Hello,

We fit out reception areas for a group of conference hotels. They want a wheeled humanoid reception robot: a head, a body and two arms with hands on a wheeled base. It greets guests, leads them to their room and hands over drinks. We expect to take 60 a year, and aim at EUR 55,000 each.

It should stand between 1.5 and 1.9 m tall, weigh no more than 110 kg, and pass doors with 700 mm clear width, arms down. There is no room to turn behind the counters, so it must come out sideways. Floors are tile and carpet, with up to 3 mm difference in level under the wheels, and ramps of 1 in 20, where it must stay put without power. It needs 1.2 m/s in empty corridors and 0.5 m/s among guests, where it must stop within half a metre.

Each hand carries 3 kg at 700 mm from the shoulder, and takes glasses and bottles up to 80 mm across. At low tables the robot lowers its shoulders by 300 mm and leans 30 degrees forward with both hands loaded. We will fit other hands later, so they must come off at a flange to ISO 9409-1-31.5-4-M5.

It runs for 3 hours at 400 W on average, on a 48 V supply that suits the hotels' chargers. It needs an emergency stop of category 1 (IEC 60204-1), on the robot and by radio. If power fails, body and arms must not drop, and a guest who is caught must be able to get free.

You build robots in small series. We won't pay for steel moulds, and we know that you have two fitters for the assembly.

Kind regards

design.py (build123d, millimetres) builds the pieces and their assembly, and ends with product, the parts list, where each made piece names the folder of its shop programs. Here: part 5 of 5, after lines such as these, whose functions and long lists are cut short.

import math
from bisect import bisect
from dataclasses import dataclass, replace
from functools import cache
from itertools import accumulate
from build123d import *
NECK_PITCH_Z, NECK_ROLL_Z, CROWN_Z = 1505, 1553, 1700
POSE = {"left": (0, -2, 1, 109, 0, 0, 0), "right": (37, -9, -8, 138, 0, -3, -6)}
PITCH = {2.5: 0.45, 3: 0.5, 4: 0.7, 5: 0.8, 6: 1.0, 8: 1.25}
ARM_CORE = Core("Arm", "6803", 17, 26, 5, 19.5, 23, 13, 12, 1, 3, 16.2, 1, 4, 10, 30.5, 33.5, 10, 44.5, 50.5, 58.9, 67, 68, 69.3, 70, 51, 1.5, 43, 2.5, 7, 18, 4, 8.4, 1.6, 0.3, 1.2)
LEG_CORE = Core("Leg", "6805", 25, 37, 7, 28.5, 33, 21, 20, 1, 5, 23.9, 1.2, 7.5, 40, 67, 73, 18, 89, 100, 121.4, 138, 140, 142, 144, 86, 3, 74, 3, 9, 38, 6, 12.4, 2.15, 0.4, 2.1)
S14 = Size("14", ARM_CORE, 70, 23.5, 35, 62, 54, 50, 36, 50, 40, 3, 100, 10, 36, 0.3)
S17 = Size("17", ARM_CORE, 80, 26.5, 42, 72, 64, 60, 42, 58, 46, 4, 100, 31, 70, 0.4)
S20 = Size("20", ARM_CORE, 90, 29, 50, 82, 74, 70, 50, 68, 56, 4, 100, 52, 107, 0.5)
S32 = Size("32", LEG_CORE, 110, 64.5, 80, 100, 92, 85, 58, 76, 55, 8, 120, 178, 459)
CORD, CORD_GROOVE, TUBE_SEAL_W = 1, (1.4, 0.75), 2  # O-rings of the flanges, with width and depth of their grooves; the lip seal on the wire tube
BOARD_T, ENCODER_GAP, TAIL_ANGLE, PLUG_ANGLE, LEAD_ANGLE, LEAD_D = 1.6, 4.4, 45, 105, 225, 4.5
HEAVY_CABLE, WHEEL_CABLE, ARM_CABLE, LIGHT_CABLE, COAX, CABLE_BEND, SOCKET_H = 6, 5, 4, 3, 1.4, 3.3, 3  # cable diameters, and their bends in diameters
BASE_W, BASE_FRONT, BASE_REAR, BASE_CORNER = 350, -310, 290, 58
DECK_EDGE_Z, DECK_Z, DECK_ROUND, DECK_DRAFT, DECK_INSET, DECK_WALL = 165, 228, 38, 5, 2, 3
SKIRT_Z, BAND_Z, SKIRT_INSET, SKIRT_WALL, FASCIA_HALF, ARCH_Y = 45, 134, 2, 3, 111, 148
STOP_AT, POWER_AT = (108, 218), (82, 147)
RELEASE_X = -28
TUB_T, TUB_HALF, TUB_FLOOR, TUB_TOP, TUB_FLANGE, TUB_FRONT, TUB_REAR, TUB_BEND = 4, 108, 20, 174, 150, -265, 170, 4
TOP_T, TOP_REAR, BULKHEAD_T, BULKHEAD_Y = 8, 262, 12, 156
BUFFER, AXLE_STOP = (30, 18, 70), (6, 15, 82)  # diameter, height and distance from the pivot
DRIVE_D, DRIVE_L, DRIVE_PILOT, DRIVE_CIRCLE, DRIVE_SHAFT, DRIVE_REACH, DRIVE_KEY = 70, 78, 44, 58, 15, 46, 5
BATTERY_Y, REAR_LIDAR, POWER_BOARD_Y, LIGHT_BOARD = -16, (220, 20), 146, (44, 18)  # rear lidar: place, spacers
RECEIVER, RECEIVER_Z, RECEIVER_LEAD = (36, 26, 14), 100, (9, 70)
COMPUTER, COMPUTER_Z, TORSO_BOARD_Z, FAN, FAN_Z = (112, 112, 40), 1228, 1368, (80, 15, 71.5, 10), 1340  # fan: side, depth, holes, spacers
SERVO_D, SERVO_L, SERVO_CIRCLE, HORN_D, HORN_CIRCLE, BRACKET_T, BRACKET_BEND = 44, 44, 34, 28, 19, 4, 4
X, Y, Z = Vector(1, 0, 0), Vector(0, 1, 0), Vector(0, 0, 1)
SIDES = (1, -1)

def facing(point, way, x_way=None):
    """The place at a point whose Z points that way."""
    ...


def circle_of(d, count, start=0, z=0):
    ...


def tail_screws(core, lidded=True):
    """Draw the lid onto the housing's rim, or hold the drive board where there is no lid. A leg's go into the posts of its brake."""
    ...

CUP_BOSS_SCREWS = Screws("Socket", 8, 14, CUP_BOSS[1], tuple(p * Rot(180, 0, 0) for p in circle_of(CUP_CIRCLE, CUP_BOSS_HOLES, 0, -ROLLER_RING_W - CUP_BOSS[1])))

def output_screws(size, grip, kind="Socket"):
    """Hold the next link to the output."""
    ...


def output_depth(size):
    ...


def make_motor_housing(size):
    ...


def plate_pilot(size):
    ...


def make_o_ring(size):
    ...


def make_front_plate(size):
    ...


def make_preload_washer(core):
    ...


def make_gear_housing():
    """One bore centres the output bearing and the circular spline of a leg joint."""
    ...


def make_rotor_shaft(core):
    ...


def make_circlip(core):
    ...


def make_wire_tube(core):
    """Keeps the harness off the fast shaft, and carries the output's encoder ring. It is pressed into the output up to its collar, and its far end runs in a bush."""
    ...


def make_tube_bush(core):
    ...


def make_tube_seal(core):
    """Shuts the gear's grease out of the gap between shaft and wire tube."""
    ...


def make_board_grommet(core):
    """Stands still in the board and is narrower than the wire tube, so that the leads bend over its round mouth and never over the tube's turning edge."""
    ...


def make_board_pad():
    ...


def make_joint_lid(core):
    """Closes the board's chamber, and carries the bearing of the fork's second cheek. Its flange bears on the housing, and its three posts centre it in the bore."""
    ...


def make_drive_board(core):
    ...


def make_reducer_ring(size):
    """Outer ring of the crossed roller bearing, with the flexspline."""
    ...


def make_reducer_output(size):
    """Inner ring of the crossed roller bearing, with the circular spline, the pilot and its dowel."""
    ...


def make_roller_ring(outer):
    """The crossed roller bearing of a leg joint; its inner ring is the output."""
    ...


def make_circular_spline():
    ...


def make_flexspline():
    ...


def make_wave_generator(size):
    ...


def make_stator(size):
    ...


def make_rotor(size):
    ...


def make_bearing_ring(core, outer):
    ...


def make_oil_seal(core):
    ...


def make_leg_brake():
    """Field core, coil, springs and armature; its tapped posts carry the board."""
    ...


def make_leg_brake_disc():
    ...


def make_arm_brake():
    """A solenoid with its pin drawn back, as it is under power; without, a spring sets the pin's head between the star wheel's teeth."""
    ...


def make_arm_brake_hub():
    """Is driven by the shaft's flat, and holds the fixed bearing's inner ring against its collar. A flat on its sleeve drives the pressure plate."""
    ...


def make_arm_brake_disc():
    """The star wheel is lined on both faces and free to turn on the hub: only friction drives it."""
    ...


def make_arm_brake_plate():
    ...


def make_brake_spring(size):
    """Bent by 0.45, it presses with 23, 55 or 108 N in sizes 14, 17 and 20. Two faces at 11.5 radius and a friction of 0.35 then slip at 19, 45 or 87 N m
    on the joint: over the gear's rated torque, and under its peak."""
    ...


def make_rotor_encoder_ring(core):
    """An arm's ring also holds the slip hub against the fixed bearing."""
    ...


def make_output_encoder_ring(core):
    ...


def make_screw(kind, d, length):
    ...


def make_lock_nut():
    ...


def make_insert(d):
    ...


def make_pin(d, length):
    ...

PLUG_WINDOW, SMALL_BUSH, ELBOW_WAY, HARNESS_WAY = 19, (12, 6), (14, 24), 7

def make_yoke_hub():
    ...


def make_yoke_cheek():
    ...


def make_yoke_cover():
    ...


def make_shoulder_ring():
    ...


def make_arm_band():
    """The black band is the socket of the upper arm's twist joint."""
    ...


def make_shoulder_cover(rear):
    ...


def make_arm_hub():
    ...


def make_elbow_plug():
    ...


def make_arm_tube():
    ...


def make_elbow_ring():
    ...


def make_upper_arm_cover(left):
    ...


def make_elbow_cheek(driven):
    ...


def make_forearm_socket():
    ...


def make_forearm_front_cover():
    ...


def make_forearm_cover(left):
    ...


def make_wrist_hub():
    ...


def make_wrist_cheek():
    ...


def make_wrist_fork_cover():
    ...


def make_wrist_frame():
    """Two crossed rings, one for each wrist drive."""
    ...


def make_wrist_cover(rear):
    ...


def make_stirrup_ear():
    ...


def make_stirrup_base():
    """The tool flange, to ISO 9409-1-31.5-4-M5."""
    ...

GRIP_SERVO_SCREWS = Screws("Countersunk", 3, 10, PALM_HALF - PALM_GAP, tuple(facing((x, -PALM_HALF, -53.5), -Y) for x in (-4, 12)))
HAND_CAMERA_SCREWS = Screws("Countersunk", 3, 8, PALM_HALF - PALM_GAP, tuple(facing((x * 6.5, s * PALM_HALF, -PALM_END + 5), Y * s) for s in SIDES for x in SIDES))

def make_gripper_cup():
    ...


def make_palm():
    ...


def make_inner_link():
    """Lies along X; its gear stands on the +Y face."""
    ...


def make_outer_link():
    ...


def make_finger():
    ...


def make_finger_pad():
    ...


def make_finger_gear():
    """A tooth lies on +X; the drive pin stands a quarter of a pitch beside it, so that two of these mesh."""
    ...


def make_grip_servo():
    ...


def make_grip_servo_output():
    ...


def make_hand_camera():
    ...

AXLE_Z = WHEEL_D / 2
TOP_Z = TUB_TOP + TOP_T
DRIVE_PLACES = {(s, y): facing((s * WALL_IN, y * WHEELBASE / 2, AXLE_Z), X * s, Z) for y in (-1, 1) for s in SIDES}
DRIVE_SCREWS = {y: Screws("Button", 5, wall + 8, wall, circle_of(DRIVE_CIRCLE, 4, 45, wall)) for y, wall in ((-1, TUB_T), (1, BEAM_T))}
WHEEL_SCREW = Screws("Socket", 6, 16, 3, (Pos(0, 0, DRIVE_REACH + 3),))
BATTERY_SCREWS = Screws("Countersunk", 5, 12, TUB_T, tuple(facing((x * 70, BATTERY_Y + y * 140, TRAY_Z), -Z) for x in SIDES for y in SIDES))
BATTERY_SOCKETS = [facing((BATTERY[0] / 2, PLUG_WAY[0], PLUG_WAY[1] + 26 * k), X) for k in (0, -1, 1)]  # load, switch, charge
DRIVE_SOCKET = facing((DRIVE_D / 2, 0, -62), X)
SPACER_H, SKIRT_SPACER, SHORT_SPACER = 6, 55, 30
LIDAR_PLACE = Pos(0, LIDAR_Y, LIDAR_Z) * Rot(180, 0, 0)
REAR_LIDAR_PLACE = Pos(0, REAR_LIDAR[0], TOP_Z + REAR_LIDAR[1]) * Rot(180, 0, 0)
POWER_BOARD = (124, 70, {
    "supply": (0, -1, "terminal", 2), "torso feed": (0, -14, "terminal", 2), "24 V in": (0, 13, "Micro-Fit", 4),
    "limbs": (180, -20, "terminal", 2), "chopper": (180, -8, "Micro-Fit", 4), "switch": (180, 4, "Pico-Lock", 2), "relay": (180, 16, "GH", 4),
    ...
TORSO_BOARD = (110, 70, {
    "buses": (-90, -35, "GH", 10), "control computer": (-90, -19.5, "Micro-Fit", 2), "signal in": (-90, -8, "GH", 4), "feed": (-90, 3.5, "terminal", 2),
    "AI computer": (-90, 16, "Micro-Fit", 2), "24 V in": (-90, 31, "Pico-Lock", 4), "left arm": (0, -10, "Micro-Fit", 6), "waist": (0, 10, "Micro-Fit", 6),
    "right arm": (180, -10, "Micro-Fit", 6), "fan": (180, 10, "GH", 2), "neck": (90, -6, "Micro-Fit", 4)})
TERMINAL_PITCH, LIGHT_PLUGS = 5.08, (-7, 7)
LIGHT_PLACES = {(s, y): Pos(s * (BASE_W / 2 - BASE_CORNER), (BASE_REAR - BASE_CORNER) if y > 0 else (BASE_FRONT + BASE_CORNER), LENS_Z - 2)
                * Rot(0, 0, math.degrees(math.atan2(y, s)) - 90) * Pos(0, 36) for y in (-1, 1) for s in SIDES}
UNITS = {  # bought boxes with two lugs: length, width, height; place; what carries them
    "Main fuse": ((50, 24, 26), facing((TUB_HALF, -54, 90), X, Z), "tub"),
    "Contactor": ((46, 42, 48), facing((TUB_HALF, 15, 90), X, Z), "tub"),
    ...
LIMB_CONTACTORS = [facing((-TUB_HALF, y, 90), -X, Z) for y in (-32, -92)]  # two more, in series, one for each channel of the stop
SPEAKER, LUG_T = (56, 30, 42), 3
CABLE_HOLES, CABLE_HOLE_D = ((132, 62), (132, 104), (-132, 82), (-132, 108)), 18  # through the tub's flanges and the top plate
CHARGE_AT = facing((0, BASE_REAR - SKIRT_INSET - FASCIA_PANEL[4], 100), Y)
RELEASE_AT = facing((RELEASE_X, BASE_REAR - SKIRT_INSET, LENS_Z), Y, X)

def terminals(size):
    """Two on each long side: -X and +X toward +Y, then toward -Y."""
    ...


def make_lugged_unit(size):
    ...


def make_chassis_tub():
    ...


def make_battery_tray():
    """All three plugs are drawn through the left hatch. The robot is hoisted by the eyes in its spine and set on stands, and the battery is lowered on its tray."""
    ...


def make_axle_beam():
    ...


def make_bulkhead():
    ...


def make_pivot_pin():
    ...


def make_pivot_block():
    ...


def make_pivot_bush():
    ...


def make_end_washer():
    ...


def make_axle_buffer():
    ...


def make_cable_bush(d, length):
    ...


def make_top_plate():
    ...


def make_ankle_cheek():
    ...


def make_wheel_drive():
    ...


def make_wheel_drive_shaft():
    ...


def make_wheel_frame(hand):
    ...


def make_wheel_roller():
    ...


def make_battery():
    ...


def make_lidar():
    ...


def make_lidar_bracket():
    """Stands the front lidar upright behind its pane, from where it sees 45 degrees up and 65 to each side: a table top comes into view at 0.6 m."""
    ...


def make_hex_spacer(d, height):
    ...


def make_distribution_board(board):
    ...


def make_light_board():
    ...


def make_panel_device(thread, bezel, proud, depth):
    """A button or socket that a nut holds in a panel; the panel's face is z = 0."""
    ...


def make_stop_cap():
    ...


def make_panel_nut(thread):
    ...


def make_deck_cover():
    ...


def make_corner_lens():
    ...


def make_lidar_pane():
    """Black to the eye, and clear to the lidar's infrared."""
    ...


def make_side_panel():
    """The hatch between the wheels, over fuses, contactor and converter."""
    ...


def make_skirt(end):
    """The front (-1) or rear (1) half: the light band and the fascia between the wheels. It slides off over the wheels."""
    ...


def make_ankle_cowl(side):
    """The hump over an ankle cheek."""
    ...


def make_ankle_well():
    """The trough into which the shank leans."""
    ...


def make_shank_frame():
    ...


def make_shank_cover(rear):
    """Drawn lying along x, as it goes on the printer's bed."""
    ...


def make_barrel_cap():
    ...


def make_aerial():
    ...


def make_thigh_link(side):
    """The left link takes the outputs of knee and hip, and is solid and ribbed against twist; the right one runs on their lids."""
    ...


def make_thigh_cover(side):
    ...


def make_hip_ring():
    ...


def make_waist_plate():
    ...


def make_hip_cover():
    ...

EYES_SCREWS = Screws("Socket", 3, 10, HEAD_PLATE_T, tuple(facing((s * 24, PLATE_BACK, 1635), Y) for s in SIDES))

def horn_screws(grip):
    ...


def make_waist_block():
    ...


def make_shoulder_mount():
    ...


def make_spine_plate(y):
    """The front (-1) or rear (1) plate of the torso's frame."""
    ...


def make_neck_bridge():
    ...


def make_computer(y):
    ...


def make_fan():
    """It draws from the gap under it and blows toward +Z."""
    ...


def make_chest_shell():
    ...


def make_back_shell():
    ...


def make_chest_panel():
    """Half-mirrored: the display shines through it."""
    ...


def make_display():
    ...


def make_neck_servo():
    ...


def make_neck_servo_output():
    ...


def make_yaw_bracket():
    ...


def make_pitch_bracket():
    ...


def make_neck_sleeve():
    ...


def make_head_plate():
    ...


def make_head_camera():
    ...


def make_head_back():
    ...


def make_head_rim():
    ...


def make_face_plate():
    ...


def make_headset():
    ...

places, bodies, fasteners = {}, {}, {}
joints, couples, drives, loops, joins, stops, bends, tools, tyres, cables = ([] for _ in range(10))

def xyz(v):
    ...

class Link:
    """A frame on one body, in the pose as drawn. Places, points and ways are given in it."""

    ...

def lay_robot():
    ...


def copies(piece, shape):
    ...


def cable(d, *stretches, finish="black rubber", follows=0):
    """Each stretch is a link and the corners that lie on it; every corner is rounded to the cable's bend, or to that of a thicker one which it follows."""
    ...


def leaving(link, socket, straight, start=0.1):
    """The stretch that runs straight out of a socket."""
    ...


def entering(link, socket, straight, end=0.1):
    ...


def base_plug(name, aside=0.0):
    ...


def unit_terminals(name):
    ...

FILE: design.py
def base_cables(base):
    fuse, contactor, converter, resistor, charge, relay, inertial, switch = map(unit_terminals, UNITS)
    d, axle, plug = LIGHT_CABLE, Link("rear axle"), base_plug
    power, logic, network = "red plastic", "yellow plastic", "blue plastic"
    cable(HEAVY_CABLE, leaving(base, BATTERY_SOCKETS[0], 34), entering(base, fuse[1], 12), finish=power)
    cable(HEAVY_CABLE, leaving(base, fuse[3], 12), entering(base, contactor[1], 12), finish=power)
    cable(HEAVY_CABLE, leaving(base, contactor[3], 22), (base, (132, 62, 150), (132, 62, 206), (118, 110, 200)), entering(base, plug("supply"), 46), finish=power)
    cable(ARM_CABLE, leaving(base, fuse[2], 12), (base, (122, -18, 48), (122, 44, 48)), entering(base, converter[0], 12), finish=power)
    cable(ARM_CABLE, leaving(base, converter[3], 16), (base, (146, 149, 112), (140, 108, 128), (132, 108, 158), (132, 108, 206), (120, 159, 200)), entering(base, plug("24 V in"), 20), finish=logic)
    cable(ARM_CABLE, leaving(base, plug("chopper"), 20), (base, (-132, 106, 198), (-132, 106, 155)), entering(base, resistor[3], 22), finish=power)
    first, second = ([place * terminal for terminal in terminals(UNITS["Contactor"][0])] for place in LIMB_CONTACTORS)
    cable(ARM_CABLE, leaving(base, plug("limbs", -TERMINAL_PITCH / 2), 22), (base, (-132, 85, 202), (-132, 85, 150), (-122, 85, 101.5)), entering(base, first[1], 30), finish=power)
    cable(ARM_CABLE, leaving(base, first[3], 6), entering(base, second[1], 6), finish=power)
    cable(ARM_CABLE, leaving(base, second[3], 16), (base, (-122, -129, 135), (-132, 79, 135), (-132, 79, 202)), entering(base, plug("limbs", TERMINAL_PITCH / 2), 18), finish=power)
    cable(d, leaving(base, relay[0] * Pos(0, 2), 20), (base, (-135, 111, 204), (-135, 111, 130), (-136, 30, 84)), entering(base, first[0], 22), finish=logic)
    cable(d, leaving(base, first[2], 6), entering(base, second[0], 6), finish=logic)
    cable(d, leaving(base, plug("release"), 12), (base, (RELEASE_X, 206, 193), (RELEASE_X, 273, 193)), (base.within(RELEASE_AT), (0, -7.1, -15)), finish=logic)
    cable(ARM_CABLE, (base.within(CHARGE_AT), (0, 0, -20), (0, 0, -34)), (base, (-6, 230, 94)), entering(base, charge[1], 30), finish=power)
    cable(ARM_CABLE, leaving(base, charge[0], 26), (base, (60, 175, 140), (120, 175, 140), (116, 120, 140), (116, -60, 140)), entering(base, BATTERY_SOCKETS[2], 48), finish=power)
    cable(d, (base, *[(BASE_W / 2 - SKIRT_INSET - deep, *POWER_AT) for deep in (28, 55)], (116, 56, 158), (116, -60, 158), (150, -98, 150)), entering(base, BATTERY_SOCKETS[1], 62))
    cable(d, leaving(base, plug("relay"), 14), entering(base, relay[2], 14), finish=logic)
    cable(d, (base, (STOP_AT[0] - 10, STOP_AT[1], 198), (76, 218, 198), (70, 256, 198), (-140, 256, 200)), entering(base, relay[1], 16), finish=power)
    cable(d, leaving(base, relay[3], 14), (base, (-70, 150, 216), (96, 140, 216), (116, 99, 214), (132, 99, 202), (132, 99, 158), (140, 92, 130), (146, 50, 92)), entering(base, contactor[2], 14), finish=logic)
    cable(d, leaving(base, plug("switch"), 14), (base, (-78, 128, 186), (-76, 100, 186), (-42, 77, 191), (-14, 60, 190)), entering(base, switch[0], 14), finish=logic)
    cable(d, leaving(base, switch[2], 14), (base, (-32, -90, 186), (-32, -180, 188), (-37, -220, 194), (-37, -220, 140), (0, -215, 110), (0, -215, 66)), entering(base, LIDAR_PLACE, 24), finish=network)
    cable(d, leaving(base, switch[3], 14), (base, (34, -66, 190), (50, -40, 195), (30, 20, 186), (20, 60, 184.5), (10, 104, 184), (0, 170, 184)), entering(base, REAR_LIDAR_PLACE, 17), finish=network)
    cable(d, leaving(base, plug("inertial unit"), 14), (base, (-30, 20, 195), (-34, -70, 195)), entering(base, inertial[1], 13), finish=logic)
    for s, hand in zip(SIDES, ("left", "right")):
        cable(WHEEL_CABLE, leaving(base, plug(f"front {hand} wheel"), 5), (base, (s * 42, 87, 185), (s * 42, 60, 185)), entering(base, DRIVE_PLACES[s, -1] * DRIVE_SOCKET, 190 - AXLE_Z - DRIVE_D / 2))
        cable(WHEEL_CABLE, leaving(base, plug(f"rear {hand} wheel"), 91), (axle, (s * 42, 272, 122)), entering(axle, DRIVE_PLACES[s, 1] * DRIVE_SOCKET, 23.5))
        back, fore = ([LIGHT_PLACES[s, y] * facing((x * s, -LIGHT_BOARD[1] / 2, BOARD_T + 2.5), -Y) for x in LIGHT_PLUGS] for y in (1, -1))
        cable(d, leaving(base, plug(f"{hand} lights"), 86), (base, (s * 11, 267, 163), (s * 92, 266, 163)), entering(base, back[0], 14), finish=logic)
        cable(d, leaving(base, back[1], 14), (base, (s * 160, 190, 160), (s * 160, -210, 160)), entering(base, fore[0], 14), finish=logic)


# ---------------------------------------------------------------- materials and bought parts

AL6061, AL7075, STEEL, STRONG_STEEL, PRINTED = "aluminium 6061-T6", "aluminium 7075-T6", "mild steel S235", "structural steel S355", "PETG"
WHITE, BLACK, SILVER, GREY = "#f1efe8 paint", "#1e2022 paint", "#aaa59c paint", "#6e6a64 paint"
ANODISED, BLACK_POWDER = "aluminium", "#1b1c1e paint"
WHEEL_SERVO = "wheel servo 48 V 200 W, 15:1 planetary gearbox, 0.08 N m brake on the motor, encoder and CAN driver with a two-channel quick stop set to 0.6 m/s2"
GRIPPER_SERVO = "brushless gripper servo 24 to 48 V 25 W with planetary gearbox, spring-applied friction brake for 5 N m at the output, encoder and CAN driver"
LEG_GEAR, LEG_ROLLERS = "strain wave reducer size 32, 120:1, cup-type component set", "sealed crossed roller bearing 20 x 110 x 22.5 with tapped rings"
STAR_HUB = "slip hub with lined star wheel, bore 17 with flat, set by its wave spring to 0.19, 0.45 or 0.87 N m"
STANDARDS = {"Socket": "ISO4762", "Button": "ISO7380", "Countersunk": "ISO10642"}


def made(material, finish):
    return {"material": material, "finish": finish}


def bought(name, material, finish, grams, threads=()):
    return {"bought": name, "material": material, "finish": finish, "grams": grams, **({"threads": threads} if threads else {})}


def hole(d, start, way, depth, pitch=None):
    return {"male": False, "d": d, "pitch": pitch or PITCH[d], "from": xyz(start), "to": xyz(Vector(start) + way * depth)}


def stud(d, z0, z1, pitch=None):
    return {"male": True, "d": d, "pitch": pitch or PITCH[d], "from": [0, 0, z0], "to": [0, 0, z1]}


def tapped(screws, depth):
    return [hole(screws.d, (seat * Pos(0, 0, -screws.grip)).position, -Plane(seat).z_dir, depth) for seat in screws.seats]


PIECES = {
    "Chassis tub": made(STEEL, "black paint"),
    "Battery tray": made(STEEL, "black paint"),
    "Axle beam": made(STRONG_STEEL, "black paint"),
    "Bulkhead": made(AL6061, ANODISED),
    "Pivot pin": made("steel C45", "blackened steel"),
    "Pivot block": made(AL6061, ANODISED),
    "Pivot bush": bought("flanged sintered bronze bush 20 x 24 x 22", "sintered bronze", "bronze", 24),
    "End washer": made("stainless steel 303", "stainless steel"),
    "Axle buffer": bought("rubber buffer 30 x 18, 70 Shore, 500 N/mm, M6 stud", "rubber", "black rubber", 25, [stud(6, 0, 7)]),
    "Axle stop": bought("hexagon spacer M6 x 15, male and female", "steel", "zinc steel", 9, [stud(6, 0, -6)]),
    "Cable bush": bought("push-in cable bush 18 x 12", "PA6", "black plastic", 1),
    "Small cable bush": bought("push-in cable bush 12 x 6", "PA6", "black plastic", 0.4),
    "Top plate": made(AL6061, ANODISED),
    "Ankle cheek": made(AL7075, BLACK_POWDER),
    "Wheel drive": bought(WHEEL_SERVO, "aluminium", "black paint", 1450, tapped(DRIVE_SCREWS[-1], 11)),
    "Wheel drive shaft": bought(WHEEL_SERVO, "steel", "steel", 150, tapped(WHEEL_SCREW, 16)),
    "Right-hand wheel frame": bought("mecanum wheel 127 x 58, 9 rollers, keyed hub 15", "steel", "stainless steel", 620),
    "Left-hand wheel frame": bought("mecanum wheel 127 x 58, 9 rollers, keyed hub 15", "steel", "stainless steel", 620),
    "Wheel roller": bought("mecanum wheel 127 x 58, 9 rollers, keyed hub 15", "polyurethane", "#8d9093 plastic", 36),
    "Battery": bought("lithium iron phosphate battery 48 V 30 Ah, 60 A, with protection board, thermistor and switch input", "steel", "black paint", 14500, tapped(BATTERY_SCREWS, 11)),
    "Main fuse": bought("fuse block 80 V: 25 A time-lag main fuse, and a 10 A tap", "plastic", "black plastic", 70),
    "Charge fuse": bought("fuse holder 80 V with 15 A fuse and blocking diode", "plastic", "black plastic", 25),
    "Contactor": bought("DC contactor 48 V 100 A with precharge, 24 V coil, mirror contact", "plastic", "black plastic", 230),
    "Converter": bought("DC-DC converter 48 V to 24 V 300 W", "aluminium", "aluminium", 260),
    "Braking resistor": bought("braking chopper 60 V with 5 ohm 100 W resistor and thermal cut-out", "aluminium", "aluminium", 210),
    "Safety relay": bought("two-channel safety relay 24 V with contacts that open at once, after 0.2 s and after 3 s", "plastic", "black plastic", 90),
    "Inertial unit": bought("inertial measurement unit 24 V 1 W, CAN", "plastic", "black plastic", 25),
    "Network switch": bought("three-port network switch 24 V 2 W, two ports with passive PoE", "aluminium", "black plastic", 45),
    "Lidar": bought("3D lidar 24 V 6 W, network with passive PoE", "aluminium", "black plastic", 240, [hole(4, (s * 20, 0, 0), -Z, 10) for s in SIDES]),
    "Lidar bracket": made(STEEL, "black paint"),
    "Lidar pane": made("acrylic", "gloss black plastic"),
    "Lidar spacer": bought("hexagon spacer M4 x 20, male and female", "brass", "nickel", 6.5, [stud(4, 0, -6), hole(4, (0, 0, REAR_LIDAR[1]), -Z, 10)]),
    "Fan spacer": bought("hexagon spacer M4 x 10, male and female", "brass", "nickel", 3.5, [stud(4, 0, -6), hole(4, (0, 0, FAN[3]), -Z, 9.4)]),
    "Deck spacer": bought("hexagon spacer M4 x 43, male and female", "brass", "nickel", 13, [stud(4, 0, -6), hole(4, (0, 0, DECK_Z - DECK_WALL - TOP_Z), -Z, 10)]),
    "Skirt spacer": bought("hexagon spacer M4 x 55, male and female", "steel", "zinc steel", 17, [stud(4, 0, -6), hole(4, (0, 0, SKIRT_SPACER), -Z, 10)]),
    "Short skirt spacer": bought("hexagon spacer M4 x 30, male and female", "steel", "zinc steel", 9, [stud(4, 0, -6), hole(4, (0, 0, SHORT_SPACER), -Z, 10)]),
    "Board spacer": bought("hexagon spacer M3 x 6, male and female", "brass", "brass", 1.5, [stud(3, 0, -6), hole(3, (0, 0, SPACER_H), -Z, 5.4)]),
    "Power board": made("FR4", "green"),
    "Torso board": made("FR4", "green"),
    "Light board": made("FR4", "green"),
    "Stop button": bought("emergency stop button 22 mm, two NC contacts, 24 V", "plastic", "black plastic", 35, [stud(22, 0, -12, 1)]),
    "Stop button cap": bought("emergency stop button 22 mm, two NC contacts, 24 V", "plastic", "#d0201a plastic", 8),
    "Charge socket": bought("charge socket 22 mm, 60 V 15 A, keyed", "plastic", "black plastic", 25, [stud(22, 0, -12, 1)]),
    "Power button": bought("latching lit main switch 16 mm, 48 V", "stainless steel", "white plastic", 18, [stud(16, 0, -12, 1)]),
    "Release button": bought("hold-to-run push button 16 mm, 24 V 5 A", "stainless steel", "stainless steel", 14, [stud(16, 0, -12, 1)]),
    "Panel nut M16": bought("panel nut M16 x 1", "brass", "nickel", 4, [hole(16, (0, 0, 0), -Z, 4, 1)]),
    "Panel nut M22": bought("panel nut M22 x 1", "brass", "nickel", 4, [hole(22, (0, 0, 0), -Z, 4, 1)]),
    "Deck cover": made("ABS", SILVER),
    "Corner lens": made(PRINTED, "#35c8ff plastic"),
    "Front skirt": made(PRINTED, BLACK),
    "Rear skirt": made(PRINTED, BLACK),
    "Side panel": made(PRINTED, BLACK),
    "Left ankle cowl": made(PRINTED, GREY),
    "Right ankle cowl": made(PRINTED, GREY),
    "Ankle well": made(PRINTED, BLACK),
    "Shank frame": made(AL6061, ANODISED),
    "Shank front cover": made(PRINTED, BLACK),
    "Shank rear cover": made(PRINTED, BLACK),
    "Barrel cap": made(PRINTED, BLACK),
    "Stop receiver": bought("wireless stop receiver 24 V 1 W, two safety contacts that open when the signal ends", "plastic", "black plastic", 20),
    "Aerial": bought("radio aerial with a bendable sleeve for the wireless stop, M4 stud", "plastic", "black plastic", 18, [stud(4, 0, -6)]),
    "Left thigh link": made(AL7075, BLACK_POWDER),
    "Left thigh cover": made("ABS", WHITE),
    "Right thigh link": made(AL7075, BLACK_POWDER),
    "Right thigh cover": made("ABS", WHITE),
    "Hip ring": made(AL6061, ANODISED),
    "Waist plate": made(AL6061, ANODISED),
    "Waist block": made(AL6061, ANODISED),
    "Shoulder mount": made(AL6061, ANODISED),
    "Neck bridge": made(AL6061, ANODISED),
    "Hip cover": made(PRINTED, WHITE),
    "Front spine plate": made(AL6061, ANODISED),
    "Rear spine plate": made(AL6061, ANODISED),
    "Control computer": bought("control computer 24 V 45 W with fan, four CAN ports, network switch and amplifier", "aluminium", "dark grey paint", 620, [hole(4, (x * 45, y * 45, 0), Z, 8) for x in SIDES for y in SIDES]),
    "AI computer": bought("AI computer 24 V 60 W with fan and two GMSL camera ports", "aluminium", "dark grey paint", 780, [hole(4, (x * 45, y * 45, 0), Z, 8) for x in SIDES for y in SIDES]),
    "Fan": bought("fan 80 x 80 x 15, 24 V 2 W, 50 m3/h", "plastic", "black plastic", 60),
    "Loudspeaker": bought("boxed loudspeaker 8 ohm 5 W", "plastic", "black plastic", 70),
    "Chest shell": made(PRINTED, WHITE),
    "Back shell": made(PRINTED, WHITE),
    "Chest panel": made("acrylic", "chrome"),  # half-mirrored, not opaque: the display shines through it
    "Display": bought("5.5 inch display 5 V 3 W, USB", "glass", "black plastic", 75),
    "Neck servo": bought("brushless servo 48 V 30 W, 36:1 planetary gearbox, encoder and CAN driver", "aluminium", "black paint", 200, [hole(3, p.position, Z, 8) for p in circle_of(SERVO_CIRCLE, 4, 45, -SERVO_L)]),
    "Neck servo output": bought("brushless servo 48 V 30 W, 36:1 planetary gearbox, encoder and CAN driver", "steel", "steel", 35, tapped(horn_screws(0), 7)),
    "Yaw bracket": made(STRONG_STEEL, "black paint"),
    "Pitch bracket": made(STRONG_STEEL, "black paint"),
    "Neck sleeve": made(PRINTED, BLACK),
    "Head plate": made(AL6061, ANODISED),
    "Head camera": bought("stereo and depth camera with microphones 5 V 5 W, USB", "aluminium", "black plastic", 170, tapped(EYES_SCREWS, 8)),
    "Head back": made(PRINTED, WHITE),
    "Head rim": made(PRINTED, WHITE),
    "Face plate": made(PRINTED, "gloss black paint"),
    "Headset": bought("wireless headset microphone with its own battery, spring band clip", "plastic", "black plastic", 40),
    "Yoke hub": made(AL6061, ANODISED),
    "Yoke cheek": made(AL6061, ANODISED),
    "Shoulder ring": made(AL6061, ANODISED),
    "Arm hub": made(AL6061, ANODISED),
    "Arm tube": made(AL6061, ANODISED),
    "Elbow plug": made(AL6061, ANODISED),
    "Elbow ring": made(AL6061, ANODISED),
    "Forearm socket": made(AL6061, ANODISED),
    "Wrist hub": made(AL6061, ANODISED),
    "Wrist cheek": made(AL6061, ANODISED),
    "Wrist frame": made(AL6061, ANODISED),
    "Elbow drive cheek": made(AL6061, ANODISED),
    "Elbow idler cheek": made(AL6061, ANODISED),
    "Arm band": made(AL6061, BLACK_POWDER),
    "Stirrup ear": made(AL6061, BLACK_POWDER),
    "Stirrup base": made(AL6061, BLACK_POWDER),
    "Forearm front cover": made(PRINTED, WHITE),
    "Yoke cover": made(PRINTED, WHITE),
    "Wrist fork cover": made(PRINTED, WHITE),
    "Shoulder front cover": made(PRINTED, WHITE),
    "Shoulder rear cover": made(PRINTED, WHITE),
    "Wrist front cover": made(PRINTED, WHITE),
    "Wrist rear cover": made(PRINTED, WHITE),
    "Upper arm left cover": made(PRINTED, WHITE),
    "Upper arm right cover": made(PRINTED, WHITE),
    "Forearm left cover": made(PRINTED, WHITE),
    "Forearm right cover": made(PRINTED, WHITE),
    "Gripper cup": made(AL6061, WHITE),
    "Palm": made(AL6061, WHITE),
    "Inner link": made(AL6061, WHITE),
    "Outer link": made(AL6061, WHITE),
    "Finger": made(AL6061, WHITE),
    "Finger pad": made("rubber", "black rubber"),
    "Finger gear": made("steel C45", "blackened steel"),
    "Grip servo": bought(GRIPPER_SERVO, "aluminium", "black paint", 90, tapped(GRIP_SERVO_SCREWS, 8)),
    "Grip servo output": bought(GRIPPER_SERVO, "steel", "steel", 10),
    "Hand camera": bought("hand camera 1 W, GMSL with power over coax", "aluminium", "black plastic", 9, tapped(HAND_CAMERA_SCREWS, 6)),
    "Motor housing 14": made(AL6061, ANODISED),
    "Front plate 14": made(AL6061, ANODISED),
    "Reducer ring 14": bought("strain wave reducer size 14, 100:1, hat type, with sealed crossed roller output bearing", "steel", "steel", 200),
    "Reducer output 14": bought("strain wave reducer size 14, 100:1, hat type, with sealed crossed roller output bearing", "steel", "steel", 175, tapped(output_screws(S14, 0), output_depth(S14))),
    "Wave generator 14": bought("strain wave reducer size 14, 100:1, hat type, with sealed crossed roller output bearing", "steel", "steel", 35),
    "Stator 14": bought("frameless motor 48 V 80 W, stator 50 x 10", "steel", "copper", 110),
    "Rotor 14": bought("frameless motor 48 V 80 W, stator 50 x 10", "steel", "nickel", 45),
    "Motor housing 17": made(AL6061, ANODISED),
    "Front plate 17": made(AL6061, ANODISED),
    "Reducer ring 17": bought("strain wave reducer size 17, 100:1, hat type, with sealed crossed roller output bearing", "steel", "steel", 260),
    "Reducer output 17": bought("strain wave reducer size 17, 100:1, hat type, with sealed crossed roller output bearing", "steel", "steel", 255, tapped(output_screws(S17, 0), output_depth(S17))),
    "Wave generator 17": bought("strain wave reducer size 17, 100:1, hat type, with sealed crossed roller output bearing", "steel", "steel", 55),
    "Stator 17": bought("frameless motor 48 V 150 W, stator 60 x 10", "steel", "copper", 160),
    "Rotor 17": bought("frameless motor 48 V 150 W, stator 60 x 10", "steel", "nickel", 65),
    "Motor housing 20": made(AL6061, ANODISED),
    "Front plate 20": made(AL6061, ANODISED),
    "Reducer ring 20": bought("strain wave reducer size 20, 100:1, hat type, with sealed crossed roller output bearing", "steel", "steel", 340),
    "Reducer output 20": bought("strain wave reducer size 20, 100:1, hat type, with sealed crossed roller output bearing", "steel", "steel", 385, tapped(output_screws(S20, 0), output_depth(S20))),
    "Wave generator 20": bought("strain wave reducer size 20, 100:1, hat type, with sealed crossed roller output bearing", "steel", "steel", 85),
    "Stator 20": bought("frameless motor 48 V 250 W, stator 70 x 10", "steel", "copper", 205),
    "Rotor 20": bought("frameless motor 48 V 250 W, stator 70 x 10", "steel", "nickel", 95),
    "Motor housing 32": made(AL6061, ANODISED),
    "Front plate 32": made(AL6061, ANODISED),
    "Leg gear housing": made(AL6061, ANODISED),
    "Output bearing outer ring": bought(LEG_ROLLERS, "steel", "steel", 480),
    "Output bearing inner ring": bought(LEG_ROLLERS, "steel", "steel", 660, tapped(output_screws(S32, 0), output_depth(S32)) + tapped(CUP_BOSS_SCREWS, 11.5)),
    "Reducer ring 32": bought(LEG_GEAR, "steel", "steel", 490),
    "Reducer output 32": bought(LEG_GEAR, "steel", "steel", 120),
    "Wave generator 32": bought(LEG_GEAR, "steel", "steel", 280),
    "Stator 32": bought("frameless motor 48 V 600 W, stator 85 x 18", "steel", "copper", 390),
    "Rotor 32": bought("frameless motor 48 V 600 W, stator 85 x 18", "steel", "nickel", 200),
    "Arm rotor shaft": made("stainless steel 303", "stainless steel"),
    "Arm wire tube": made(AL6061, ANODISED),
    "Arm joint lid": made(AL6061, ANODISED),
    "Arm drive board": made("FR4", "green"),
    "Arm oil seal": bought("radial shaft seal 17 x 24 x 3 NBR", "rubber NBR", "black rubber", 2),
    "Arm tube bush": bought("PTFE-lined plain bush 12 x 14 x 4", "bronze", "bronze", 1),
    "Circlip 17": {**bought("circlip DIN 471 17 x 1", "spring steel", "blackened steel", 0.8), "flexible": True},
    "Arm tube seal": {**bought("spring-energised PTFE lip seal 12 x 14 x 2", "PTFE", "white plastic", 0.2), "flexible": True},
    "Arm preload washer": {**bought("wave washer for a bearing 22 x 25.6 x 0.3, free height 1.8, 23 N at 1.0", "spring steel", "blackened steel", 0.3), "flexible": True},
    "Arm board grommet": bought("snap bushing 14 x 1.6 with rounded bore 9.6", "PA6", "black plastic", 0.2),
    "Arm brake": bought("spring-applied locking pin with solenoid 24 V 2 W", "steel", "zinc steel", 6),
    "Arm brake hub": bought(STAR_HUB, "steel", "steel", 4),
    "Arm brake disc": bought(STAR_HUB, "steel", "blackened steel", 4),
    "Arm brake plate": bought(STAR_HUB, "steel", "steel", 0.7),
    **{f"Brake spring {size.name}": {**bought(STAR_HUB, "spring steel", "blackened steel", round(1.6 * size.spring_t, 1)), "flexible": True} for size in (S14, S17, S20)},
    "Arm rotor encoder ring": bought("two-pole N35SH magnet ring for an absolute encoder, bore 17", "steel", "blackened steel", 8),
    "Arm output encoder ring": bought("two-pole N35SH magnet ring for an absolute encoder, bore 11.4", "steel", "blackened steel", 3),
    "Bearing 6803 inner ring": {"bought": "BEARING 6803"},
    "Bearing 6803 outer ring": {"bought": "BEARING 6803"},
    "Leg rotor shaft": made("stainless steel 303", "stainless steel"),
    "Leg wire tube": made(AL6061, ANODISED),
    "Leg joint lid": made(AL6061, ANODISED),
    "Leg drive board": made("FR4", "green"),
    "Leg oil seal": bought("radial shaft seal 25 x 35 x 5 NBR", "rubber NBR", "black rubber", 5),
    "Leg tube bush": bought("PTFE-lined plain bush 20 x 22 x 4", "bronze", "bronze", 2),
    "Circlip 25": {**bought("circlip DIN 471 25 x 1.2", "spring steel", "blackened steel", 1.9), "flexible": True},
    "Leg tube seal": {**bought("spring-energised PTFE lip seal 20 x 22 x 2", "PTFE", "white plastic", 0.3), "flexible": True},
    "Leg preload washer": {**bought("wave washer for a bearing 32 x 36.6 x 0.4, free height 2.4, 39 N at 1.0", "spring steel", "blackened steel", 0.8), "flexible": True},
    "Leg board grommet": bought("snap bushing 22 x 1.6 with rounded bore 17.6", "PA6", "black plastic", 0.4),
    "Leg brake": bought("spring-applied brake 24 V 4 N m 12 W", "steel", "zinc steel", 520, tapped(tail_screws(LEG_CORE), 10)),
    "Leg brake disc": bought("spring-applied brake 24 V 4 N m 12 W", "steel", "blackened steel", 45),
    "Leg rotor encoder ring": bought("two-pole N35SH magnet ring for an absolute encoder, bore 25", "steel", "blackened steel", 12),
    "Leg output encoder ring": bought("two-pole N35SH magnet ring for an absolute encoder, bore 19.4", "steel", "blackened steel", 4),
    "Bearing 6805 inner ring": {"bought": "BEARING 6805"},
    "Bearing 6805 outer ring": {"bought": "BEARING 6805"},
    "Board pad": bought("self-adhesive silicone washer 3.2 x 7 x 2.5", "silicone rubber", "grey rubber", 0.1),
    **{f"O-ring {plate_pilot(size) + 2}": {"bought": f"ORING {plate_pilot(size) + 2}x{CORD}", "material": "rubber NBR"} for size in (S14, S17, S20, S32)},
    "Lock nut M6": {"bought": "ISO7040 M6"},
    "Insert M3": {"bought": "INSERT M3x6"},
    "Insert M4": {"bought": "INSERT M4x8"},
    "Pin 3x12": {"bought": "ISO2338 3x12"},
    "Pin 3x16": {"bought": "ISO2338 3x16"},
    "Pin 4x12": {"bought": "ISO2338 4x12"},
    "Pin 4x18": {"bought": "ISO2338 4x18"},
    "Pin 4x26": {"bought": "ISO2338 4x26"},
    "Pin 4x40": {"bought": "ISO2338 4x40"},
    "Pin 5x10": {"bought": "ISO2338 5x10"},
    "Pin 5x12": {"bought": "ISO2338 5x12"},
    "Pin 5x16": {"bought": "ISO2338 5x16"},
}
for piece_name, entry in PIECES.items():
    if "bought" not in entry:
        entry["folder"] = piece_name.lower().replace(" ", "_")


def both_arms(**moves):
    return {f"{side} {axis.replace('_', ' ')}": angle[k] for axis, angle in moves.items() for k, side in enumerate(POSE)}


if __name__ == "__main__":
    order = lay_robot()
    assembly = Compound(children=[
        *copies("Chassis tub", make_chassis_tub()),  # Chassis tub
        *copies("Battery tray", make_battery_tray()),  # Battery tray
        *copies("Axle beam", make_axle_beam()),  # Axle beam
        *copies("Bulkhead", make_bulkhead()),  # Bulkhead
        *copies("Pivot pin", make_pivot_pin()),  # Pivot pin
        *copies("Pivot block", make_pivot_block()),  # Pivot block
        *copies("Pivot bush", make_pivot_bush()),  # Pivot bush
        *copies("End washer", make_end_washer()),  # End washer
        *copies("Axle buffer", make_axle_buffer()),  # Axle buffer
        *copies("Axle stop", make_hex_spacer(*AXLE_STOP[:2])),  # Axle stop
        *copies("Cable bush", make_cable_bush(CABLE_HOLE_D, TOP_T + TUB_T)),  # Cable bush
        *copies("Small cable bush", make_cable_bush(*SMALL_BUSH)),  # Small cable bush
        *copies("Top plate", make_top_plate()),  # Top plate
        *copies("Ankle cheek", make_ankle_cheek()),  # Ankle cheek

        *copies("Wheel drive", make_wheel_drive()),  # Wheel drive
        *copies("Wheel drive shaft", make_wheel_drive_shaft()),  # Wheel drive shaft
        *copies("Right-hand wheel frame", make_wheel_frame(1)),  # Right-hand wheel frame
        *copies("Left-hand wheel frame", make_wheel_frame(-1)),  # Left-hand wheel frame
        *copies("Wheel roller", make_wheel_roller()),  # Wheel roller
        *copies("Battery", make_battery()),  # Battery
        *copies("Main fuse", make_lugged_unit(UNITS["Main fuse"][0])),  # Main fuse
        *copies("Charge fuse", make_lugged_unit(UNITS["Charge fuse"][0])),  # Charge fuse
        *copies("Contactor", make_lugged_unit(UNITS["Contactor"][0])),  # Contactor
        *copies("Converter", make_lugged_unit(UNITS["Converter"][0])),  # Converter
        *copies("Braking resistor", make_lugged_unit(UNITS["Braking resistor"][0])),  # Braking resistor
        *copies("Safety relay", make_lugged_unit(UNITS["Safety relay"][0])),  # Safety relay
        *copies("Inertial unit", make_lugged_unit(UNITS["Inertial unit"][0])),  # Inertial unit
        *copies("Network switch", make_lugged_unit(UNITS["Network switch"][0])),  # Network switch
        *copies("Lidar", make_lidar()),  # Lidar
        *copies("Lidar bracket", make_lidar_bracket()),  # Lidar bracket
        *copies("Lidar pane", make_lidar_pane()),  # Lidar pane
        *copies("Lidar spacer", make_hex_spacer(4, REAR_LIDAR[1])),  # Lidar spacer
        *copies("Fan spacer", make_hex_spacer(4, FAN[3])),  # Fan spacer
        *copies("Deck spacer", make_hex_spacer(4, DECK_Z - DECK_WALL - TOP_Z)),  # Deck spacer
        *copies("Skirt spacer", make_hex_spacer(4, SKIRT_SPACER)),  # Skirt spacer
        *copies("Short skirt spacer", make_hex_spacer(4, SHORT_SPACER)),  # Short skirt spacer
        *copies("Board spacer", make_hex_spacer(3, SPACER_H)),  # Board spacer
        *copies("Power board", make_distribution_board(POWER_BOARD)),  # Power board
        *copies("Torso board", make_distribution_board(TORSO_BOARD)),  # Torso board
        *copies("Light board", make_light_board()),  # Light board
        *copies("Stop button", make_panel_device(22, 28, 9, 36)),  # Stop button
        *copies("Stop button cap", make_stop_cap()),  # Stop button cap
        *copies("Charge socket", make_panel_device(22, 28, 5, 20)),  # Charge socket
        *copies("Power button", make_panel_device(16, 19, 4, 28)),  # Power button
        *copies("Release button", make_panel_device(16, 19, 4, 20)),  # Release button
        *copies("Panel nut M16", make_panel_nut(16)),  # Panel nut M16
        *copies("Panel nut M22", make_panel_nut(22)),  # Panel nut M22
        *copies("Deck cover", make_deck_cover()),  # Deck cover
        *copies("Corner lens", make_corner_lens()),  # Corner lens
        *copies("Front skirt", make_skirt(-1)),  # Front skirt
        *copies("Rear skirt", make_skirt(1)),  # Rear skirt
        *copies("Side panel", make_side_panel()),  # Side panel
        *copies("Left ankle cowl", make_ankle_cowl(1)),  # Left ankle cowl
        *copies("Right ankle cowl", make_ankle_cowl(-1)),  # Right ankle cowl
        *copies("Ankle well", make_ankle_well()),  # Ankle well
        *copies("Shank frame", make_shank_frame()),  # Shank frame
        *copies("Shank front cover", make_shank_cover(False)),  # Shank front cover
        *copies("Shank rear cover", make_shank_cover(True)),  # Shank rear cover
        *copies("Barrel cap", make_barrel_cap()),  # Barrel cap
        *copies("Stop receiver", make_lugged_unit(RECEIVER)),  # Stop receiver
        *copies("Aerial", make_aerial()),  # Aerial
        *copies("Left thigh link", make_thigh_link(1)),  # Left thigh link
        *copies("Left thigh cover", make_thigh_cover(1)),  # Left thigh cover
        *copies("Right thigh link", make_thigh_link(-1)),  # Right thigh link
        *copies("Right thigh cover", make_thigh_cover(-1)),  # Right thigh cover
        *copies("Hip ring", make_hip_ring()),  # Hip ring
        *copies("Waist plate", make_waist_plate()),  # Waist plate
        *copies("Waist block", make_waist_block()),  # Waist block
        *copies("Shoulder mount", make_shoulder_mount()),  # Shoulder mount
        *copies("Neck bridge", make_neck_bridge()),  # Neck bridge
        *copies("Hip cover", make_hip_cover()),  # Hip cover
        *copies("Front spine plate", make_spine_plate(-1)),  # Front spine plate
        *copies("Rear spine plate", make_spine_plate(1)),  # Rear spine plate
        *copies("Control computer", make_computer(-1)),  # Control computer
        *copies("AI computer", make_computer(1)),  # AI computer
        *copies("Fan", make_fan()),  # Fan
        *copies("Loudspeaker", make_lugged_unit(SPEAKER)),  # Loudspeaker
        *copies("Chest shell", make_chest_shell()),  # Chest shell
        *copies("Back shell", make_back_shell()),  # Back shell
        *copies("Chest panel", make_chest_panel()),  # Chest panel
        *copies("Display", make_display()),  # Display
        *copies("Neck servo", make_neck_servo()),  # Neck servo
        *copies("Neck servo output", make_neck_servo_output()),  # Neck servo output
        *copies("Yaw bracket", make_yaw_bracket()),  # Yaw bracket
        *copies("Pitch bracket", make_pitch_bracket()),  # Pitch bracket
        *copies("Neck sleeve", make_neck_sleeve()),  # Neck sleeve
        *copies("Head plate", make_head_plate()),  # Head plate
        *copies("Head camera", make_head_camera()),  # Head camera
        *copies("Head back", make_head_back()),  # Head back
        *copies("Head rim", make_head_rim()),  # Head rim
        *copies("Face plate", make_face_plate()),  # Face plate
        *copies("Headset", make_headset()),  # Headset
        *copies("Yoke hub", make_yoke_hub()),  # Yoke hub
        *copies("Yoke cheek", make_yoke_cheek()),  # Yoke cheek
        *copies("Shoulder ring", make_shoulder_ring()),  # Shoulder ring
        *copies("Arm hub", make_arm_hub()),  # Arm hub
        *copies("Arm tube", make_arm_tube()),  # Arm tube
        *copies("Elbow plug", make_elbow_plug()),  # Elbow plug
        *copies("Elbow ring", make_elbow_ring()),  # Elbow ring
        *copies("Forearm socket", make_forearm_socket()),  # Forearm socket
        *copies("Wrist hub", make_wrist_hub()),  # Wrist hub
        *copies("Wrist cheek", make_wrist_cheek()),  # Wrist cheek
        *copies("Wrist frame", make_wrist_frame()),  # Wrist frame
        *copies("Elbow drive cheek", make_elbow_cheek(True)),  # Elbow drive cheek
        *copies("Elbow idler cheek", make_elbow_cheek(False)),  # Elbow idler cheek
        *copies("Arm band", make_arm_band()),  # Arm band
        *copies("Stirrup ear", make_stirrup_ear()),  # Stirrup ear
        *copies("Stirrup base", make_stirrup_base()),  # Stirrup base
        *copies("Forearm front cover", make_forearm_front_cover()),  # Forearm front cover
        *copies("Yoke cover", make_yoke_cover()),  # Yoke cover
        *copies("Wrist fork cover", make_wrist_fork_cover()),  # Wrist fork cover
        *copies("Shoulder front cover", make_shoulder_cover(False)),  # Shoulder front cover
        *copies("Shoulder rear cover", make_shoulder_cover(True)),  # Shoulder rear cover
        *copies("Wrist front cover", make_wrist_cover(False)),  # Wrist front cover
        *copies("Wrist rear cover", make_wrist_cover(True)),  # Wrist rear cover
        *copies("Upper arm left cover", make_upper_arm_cover(True)),  # Upper arm left cover
        *copies("Upper arm right cover", make_upper_arm_cover(False)),  # Upper arm right cover
        *copies("Forearm left cover", make_forearm_cover(True)),  # Forearm left cover
        *copies("Forearm right cover", make_forearm_cover(False)),  # Forearm right cover
        *copies("Gripper cup", make_gripper_cup()),  # Gripper cup
        *copies("Palm", make_palm()),  # Palm
        *copies("Inner link", make_inner_link()),  # Inner link
        *copies("Outer link", make_outer_link()),  # Outer link
        *copies("Finger", make_finger()),  # Finger
        *copies("Finger pad", make_finger_pad()),  # Finger pad
        *copies("Finger gear", make_finger_gear()),  # Finger gear
        *copies("Grip servo", make_grip_servo()),  # Grip servo
        *copies("Grip servo output", make_grip_servo_output()),  # Grip servo output
        *copies("Hand camera", make_hand_camera()),  # Hand camera
        *copies("Motor housing 14", make_motor_housing(S14)),  # Motor housing 14
        *copies("Front plate 14", make_front_plate(S14)),  # Front plate 14
        *copies("Reducer ring 14", make_reducer_ring(S14)),  # Reducer ring 14
        *copies("Reducer output 14", make_reducer_output(S14)),  # Reducer output 14
        *copies("Wave generator 14", make_wave_generator(S14)),  # Wave generator 14
        *copies("Stator 14", make_stator(S14)),  # Stator 14
        *copies("Rotor 14", make_rotor(S14)),  # Rotor 14
        *copies("Motor housing 17", make_motor_housing(S17)),  # Motor housing 17
        *copies("Front plate 17", make_front_plate(S17)),  # Front plate 17
        *copies("Reducer ring 17", make_reducer_ring(S17)),  # Reducer ring 17
        *copies("Reducer output 17", make_reducer_output(S17)),  # Reducer output 17
        *copies("Wave generator 17", make_wave_generator(S17)),  # Wave generator 17
        *copies("Stator 17", make_stator(S17)),  # Stator 17
        *copies("Rotor 17", make_rotor(S17)),  # Rotor 17
        *copies("Motor housing 20", make_motor_housing(S20)),  # Motor housing 20
        *copies("Front plate 20", make_front_plate(S20)),  # Front plate 20
        *copies("Reducer ring 20", make_reducer_ring(S20)),  # Reducer ring 20
        *copies("Reducer output 20", make_reducer_output(S20)),  # Reducer output 20
        *copies("Wave generator 20", make_wave_generator(S20)),  # Wave generator 20
        *copies("Stator 20", make_stator(S20)),  # Stator 20
        *copies("Rotor 20", make_rotor(S20)),  # Rotor 20
        *copies("Motor housing 32", make_motor_housing(S32)),  # Motor housing 32
        *copies("Front plate 32", make_front_plate(S32)),  # Front plate 32
        *copies("Leg gear housing", make_gear_housing()),  # Leg gear housing
        *copies("Output bearing outer ring", make_roller_ring(True)),  # Output bearing outer ring
        *copies("Output bearing inner ring", make_roller_ring(False)),  # Output bearing inner ring
        *copies("Reducer ring 32", make_circular_spline()),  # Reducer ring 32
        *copies("Reducer output 32", make_flexspline()),  # Reducer output 32
        *copies("Wave generator 32", make_wave_generator(S32)),  # Wave generator 32
        *copies("Stator 32", make_stator(S32)),  # Stator 32
        *copies("Rotor 32", make_rotor(S32)),  # Rotor 32
        *copies("Arm rotor shaft", make_rotor_shaft(ARM_CORE)),  # Arm rotor shaft
        *copies("Arm wire tube", make_wire_tube(ARM_CORE)),  # Arm wire tube
        *copies("Arm joint lid", make_joint_lid(ARM_CORE)),  # Arm joint lid
        *copies("Arm drive board", make_drive_board(ARM_CORE)),  # Arm drive board
        *copies("Arm oil seal", make_oil_seal(ARM_CORE)),  # Arm oil seal
        *copies("Arm tube bush", make_tube_bush(ARM_CORE)),  # Arm tube bush
        *copies("Arm tube seal", make_tube_seal(ARM_CORE)),  # Arm tube seal
        *copies("Arm preload washer", make_preload_washer(ARM_CORE)),  # Arm preload washer
        *copies("Arm board grommet", make_board_grommet(ARM_CORE)),  # Arm board grommet
        *copies("Circlip 17", make_circlip(ARM_CORE)),  # Circlip 17
        *copies("Arm brake", make_arm_brake()),  # Arm brake
        *copies("Arm brake hub", make_arm_brake_hub()),  # Arm brake hub
        *copies("Arm brake disc", make_arm_brake_disc()),  # Arm brake disc
        *copies("Arm brake plate", make_arm_brake_plate()),  # Arm brake plate
        *copies("Brake spring 14", make_brake_spring(S14)),  # Brake spring 14
        *copies("Brake spring 17", make_brake_spring(S17)),  # Brake spring 17
        *copies("Brake spring 20", make_brake_spring(S20)),  # Brake spring 20
        *copies("Arm rotor encoder ring", make_rotor_encoder_ring(ARM_CORE)),  # Arm rotor encoder ring
        *copies("Arm output encoder ring", make_output_encoder_ring(ARM_CORE)),  # Arm output encoder ring
        *copies("Bearing 6803 inner ring", make_bearing_ring(ARM_CORE, False)),  # Bearing 6803 inner ring
        *copies("Bearing 6803 outer ring", make_bearing_ring(ARM_CORE, True)),  # Bearing 6803 outer ring
        *copies("Leg rotor shaft", make_rotor_shaft(LEG_CORE)),  # Leg rotor shaft
        *copies("Leg wire tube", make_wire_tube(LEG_CORE)),  # Leg wire tube
        *copies("Leg joint lid", make_joint_lid(LEG_CORE)),  # Leg joint lid
        *copies("Leg drive board", make_drive_board(LEG_CORE)),  # Leg drive board
        *copies("Leg oil seal", make_oil_seal(LEG_CORE)),  # Leg oil seal
        *copies("Leg tube bush", make_tube_bush(LEG_CORE)),  # Leg tube bush
        *copies("Leg tube seal", make_tube_seal(LEG_CORE)),  # Leg tube seal
        *copies("Leg preload washer", make_preload_washer(LEG_CORE)),  # Leg preload washer
        *copies("Leg board grommet", make_board_grommet(LEG_CORE)),  # Leg board grommet
        *copies("Circlip 25", make_circlip(LEG_CORE)),  # Circlip 25
        *copies("Leg brake", make_leg_brake()),  # Leg brake
        *copies("Leg brake disc", make_leg_brake_disc()),  # Leg brake disc
        *copies("Leg rotor encoder ring", make_rotor_encoder_ring(LEG_CORE)),  # Leg rotor encoder ring
        *copies("Leg output encoder ring", make_output_encoder_ring(LEG_CORE)),  # Leg output encoder ring
        *copies("Bearing 6805 inner ring", make_bearing_ring(LEG_CORE, False)),  # Bearing 6805 inner ring
        *copies("Bearing 6805 outer ring", make_bearing_ring(LEG_CORE, True)),  # Bearing 6805 outer ring
        *copies("Board pad", make_board_pad()),  # Board pad
        *copies("O-ring 54", make_o_ring(S14)),  # O-ring 54
        *copies("O-ring 62", make_o_ring(S17)),  # O-ring 62
        *copies("O-ring 72", make_o_ring(S20)),  # O-ring 72
        *copies("O-ring 92", make_o_ring(S32)),  # O-ring 92
        *copies("Lock nut M6", make_lock_nut()),  # Lock nut M6
        *copies("Insert M3", make_insert(3)),  # Insert M3
        *copies("Insert M4", make_insert(4)),  # Insert M4
        *copies("Pin 3x12", make_pin(3, 12)),  # Pin 3x12
        *copies("Pin 3x16", make_pin(3, 16)),  # Pin 3x16
        *copies("Pin 4x12", make_pin(4, 12)),  # Pin 4x12
        *copies("Pin 4x18", make_pin(4, 18)),  # Pin 4x18
        *copies("Pin 4x26", make_pin(4, 26)),  # Pin 4x26
        *copies("Pin 4x40", make_pin(4, 40)),  # Pin 4x40
        *copies("Pin 5x10", make_pin(5, 10)),  # Pin 5x10
        *copies("Pin 5x12", make_pin(5, 12)),  # Pin 5x12
        *copies("Pin 5x16", make_pin(5, 16)),  # Pin 5x16
        *copies("Button screw M3x6", make_screw("Button", 3, 6)),  # Button screw M3x6
        *copies("Button screw M3x8", make_screw("Button", 3, 8)),  # Button screw M3x8
        *copies("Button screw M3x10", make_screw("Button", 3, 10)),  # Button screw M3x10
        *copies("Button screw M3x16", make_screw("Button", 3, 16)),  # Button screw M3x16
        *copies("Button screw M4x8", make_screw("Button", 4, 8)),  # Button screw M4x8
        *copies("Button screw M4x10", make_screw("Button", 4, 10)),  # Button screw M4x10
        *copies("Button screw M4x20", make_screw("Button", 4, 20)),  # Button screw M4x20
        *copies("Button screw M5x12", make_screw("Button", 5, 12)),  # Button screw M5x12
        *copies("Button screw M5x16", make_screw("Button", 5, 16)),  # Button screw M5x16
        *copies("Button screw M6x16", make_screw("Button", 6, 16)),  # Button screw M6x16
        *copies("Countersunk screw M3x8", make_screw("Countersunk", 3, 8)),  # Countersunk screw M3x8
        *copies("Countersunk screw M3x10", make_screw("Countersunk", 3, 10)),  # Countersunk screw M3x10
        *copies("Countersunk screw M3x12", make_screw("Countersunk", 3, 12)),  # Countersunk screw M3x12
        *copies("Countersunk screw M3x20", make_screw("Countersunk", 3, 20)),  # Countersunk screw M3x20
        *copies("Countersunk screw M4x8", make_screw("Countersunk", 4, 8)),  # Countersunk screw M4x8
        *copies("Countersunk screw M4x12", make_screw("Countersunk", 4, 12)),  # Countersunk screw M4x12
        *copies("Countersunk screw M4x16", make_screw("Countersunk", 4, 16)),  # Countersunk screw M4x16
        *copies("Countersunk screw M5x12", make_screw("Countersunk", 5, 12)),  # Countersunk screw M5x12
        *copies("Countersunk screw M5x16", make_screw("Countersunk", 5, 16)),  # Countersunk screw M5x16
        *copies("Socket screw M2.5x6", make_screw("Socket", 2.5, 6)),  # Socket screw M2.5x6
        *copies("Socket screw M2.5x12", make_screw("Socket", 2.5, 12)),  # Socket screw M2.5x12
        *copies("Socket screw M3x8", make_screw("Socket", 3, 8)),  # Socket screw M3x8
        *copies("Socket screw M3x10", make_screw("Socket", 3, 10)),  # Socket screw M3x10
        *copies("Socket screw M3x20", make_screw("Socket", 3, 20)),  # Socket screw M3x20
        *copies("Socket screw M3x25", make_screw("Socket", 3, 25)),  # Socket screw M3x25
        *copies("Socket screw M3x30", make_screw("Socket", 3, 30)),  # Socket screw M3x30
        *copies("Socket screw M4x8", make_screw("Socket", 4, 8)),  # Socket screw M4x8
        *copies("Socket screw M4x10", make_screw("Socket", 4, 10)),  # Socket screw M4x10
        *copies("Socket screw M4x12", make_screw("Socket", 4, 12)),  # Socket screw M4x12
        *copies("Socket screw M4x16", make_screw("Socket", 4, 16)),  # Socket screw M4x16
        *copies("Socket screw M4x60", make_screw("Socket", 4, 60)),  # Socket screw M4x60
        *copies("Socket screw M4x70", make_screw("Socket", 4, 70)),  # Socket screw M4x70
        *copies("Socket screw M5x12", make_screw("Socket", 5, 12)),  # Socket screw M5x12
        *copies("Socket screw M5x16", make_screw("Socket", 5, 16)),  # Socket screw M5x16
        *copies("Socket screw M6x12", make_screw("Socket", 6, 12)),  # Socket screw M6x12
        *copies("Socket screw M6x16", make_screw("Socket", 6, 16)),  # Socket screw M6x16
        *copies("Socket screw M6x20", make_screw("Socket", 6, 20)),  # Socket screw M6x20
        *copies("Socket screw M8x14", make_screw("Socket", 8, 14)),  # Socket screw M8x14
        *copies("Socket screw M8x20", make_screw("Socket", 8, 20)),  # Socket screw M8x20
        *copies("Socket screw M8x25", make_screw("Socket", 8, 25)),  # Socket screw M8x25
    ])

    product = {
        "name": "Wheeled humanoid reception robot",
        "yearly": 60,
        "pieces": {**PIECES, **{name: {"bought": f"{STANDARDS[kind]} M{d}x{length}"} for name, (kind, d, length) in fasteners.items()}},
        # Each range is that of its axis alone: the controller also keeps the links apart and the weight over the wheels
        # Screws into metal are set with thread-locking adhesive, which is not listed under joins
        "bodies": bodies, "joins": joins, "joints": joints, "stops": stops, "bends": bends, "loops": loops, "couples": couples, "drives": drives, "tools": tools,
        "rolls": {"along": [0, -1, 0], "wheels": tyres},  # mecanum wheels also run sideways and turn on the spot
        # Rails
        #   48 V pack: battery, 60 A peak; the main switch works its protection board. The fuse block feeds the contactor (25 A) and the converter (10 A).
        #     The charge socket reaches the pack through a 15 A fuse and a diode, so its contacts are dead; the chopper's 60 V lies above the charger's 58.4.
        #   48 V drives: main contactor to the power board, which has a fuse for each branch: four wheel servos (10 A), chopper (15 A).
        #   48 V limbs: from the power board through both limb contactors and back, to the fuses of leg (20 A) and torso feed (20 A).
        #     The leg's chain runs from board to board through ankle, knee and hip (15 A peak each, 20 A together; three 0.75 mm2 cores each way).
        #     The feed (2.5 mm2) runs unbroken to the torso board: waist and each arm (10 A fuse, 13 A peak; two 0.75 mm2 cores each way), neck (3 A).
        #     An arm's chain passes its seven boards (11 A peak for one motor) and ends at the grip servo. The controller holds the sum of all to 20 A.
        #     It enters and leaves each board by Micro-Fit 3.0 plugs, with two 8.5 A contacts each way; the bus's twisted pair has JST GH plugs beside them.
        #   24 V logic: converter, 12 A, to the power board: safety relay with stop receiver, inertial unit, each light chain (1 A fuses), network switch with both
        #     lidars (2 A), release button (5 A), and the trunk's 24 V lead (7 A) to the torso board: control computer (3 A), AI computer (4 A), fan (1 A).
        #   5 V: the computers' USB ports, 2 A each: display and head camera. Each hand camera has power and video on its own coax to the AI computer.
        # Data
        #   The control computer's four CAN ports reach the torso board on one lead. Each bus is one line with 120 ohm at both ends: left arm; right arm;
        #     waist to neck; and by the trunk's signal lead through inertial unit, four wheels (in and out of each), ankle, knee and hip.
        #     The last servo of a line has its terminator switched on, and the last drive board has one in its free bus socket.
        #   The lidars hang on the network switch, and the trunk's network lead joins that to the control computer, as another lead does the AI computer.
        #   Each drive board drives its motor (orange lead), chops its brake's current (blue lead) and reads both encoder rings; bought servos hold their own drivers.
        # Stop, category 1
        #   The stop button and the wireless receiver lie in series in both channels of the safety relay. Its instant contacts take 24 V off both RUN wires:
        #     each wheel servo ramps down by itself at 0.6 m/s2, in 2.6 s from top speed, and the control computer halts the limbs.
        #     After 0.2 s each channel drops its own limb contactor: whatever computer and buses do, all joints lose power and their brakes set.
        #     After 3 s the main contactor drops and the wheels' brakes set, while the computers stay on. The relay reads the mirror contacts of all three.
        #   If power fails at speed, the wheels' brakes, 1.2 N m each after the gearbox, slow the robot by 0.8 m/s2; they hold it on a slope of 1 in 12.
        #   The controller keeps the weight of robot and load inside the wheels by a tenth of its height, so that it takes 0.98 m/s2 to tip it in any pose.
        #     It runs at 0.6 m/s among guests (0.3 m to stop) and at 0.3 m/s with an arm or load out; top speed needs it upright, with 2.5 m of clear way.
        # Freeing a person after a stop
        #   An arm can be pushed away against its slip hubs, with about 130 N at the hand, and a finger against its brake.
        #   While the release button is held, 24 V reaches the limbs through a diode, past the open contactors. On that voltage each drive lifts its brake
        #     and shorts its windings (3.5 A in all), so that leg, waist and arms yield slowly to the hand or to their weight; let go, the brakes set again.
        # What passes a joint is a bundle of loose, fine-stranded cores in an open braid, free to turn in its ways. The arms' leads pass the bores with their crimped contacts bare,
        #   which then click into their plugs, and the trunk's leads are threaded one after the other. Each cable is drawn as one line, without its cores and its latching plugs
        "cables": cables,
        "order": order,
        "show": [
            {"move": {"roll": 350, "neck yaw": -25, "right upper arm twist": -25, "right wrist 1": 25}, "seconds": 1.2},
            {"move": {"neck yaw": 15, "neck roll": 8, "right upper arm twist": 8, "right wrist 1": -25, "right forearm twist": 30}, "seconds": 0.8},
            {"move": {"ankle": 40, "knee": 85, "hip": 55, "neck yaw": 0, "neck roll": 0, "neck pitch": 18,
                      **both_arms(shoulder_pitch=(45, 8), shoulder_roll=(10, 17), upper_arm_twist=(-1, 8), elbow=(-56, -83), forearm_twist=(0, 0), wrist_1=(0, 3),
                                  wrist_2=(0, 6), grip=(-10, -10))}, "seconds": 1.8},
            {"move": both_arms(grip=(40, 40)), "seconds": 0.6},
            {"move": {"ankle": 5, "knee": 10, "hip": 5, "waist": 35, "neck pitch": 0, "neck yaw": 15, **both_arms(shoulder_pitch=(35, -2), elbow=(-41, -68), wrist_2=(-15, -9))}, "seconds": 1.6},
            {"move": both_arms(grip=(0, 0)), "seconds": 0.5},
        ],
        "spec": {"grams": 90000, "size": [None, None, CROWN_Z], "volts": 48, "watts": 400, "run_hours": 3},
    }
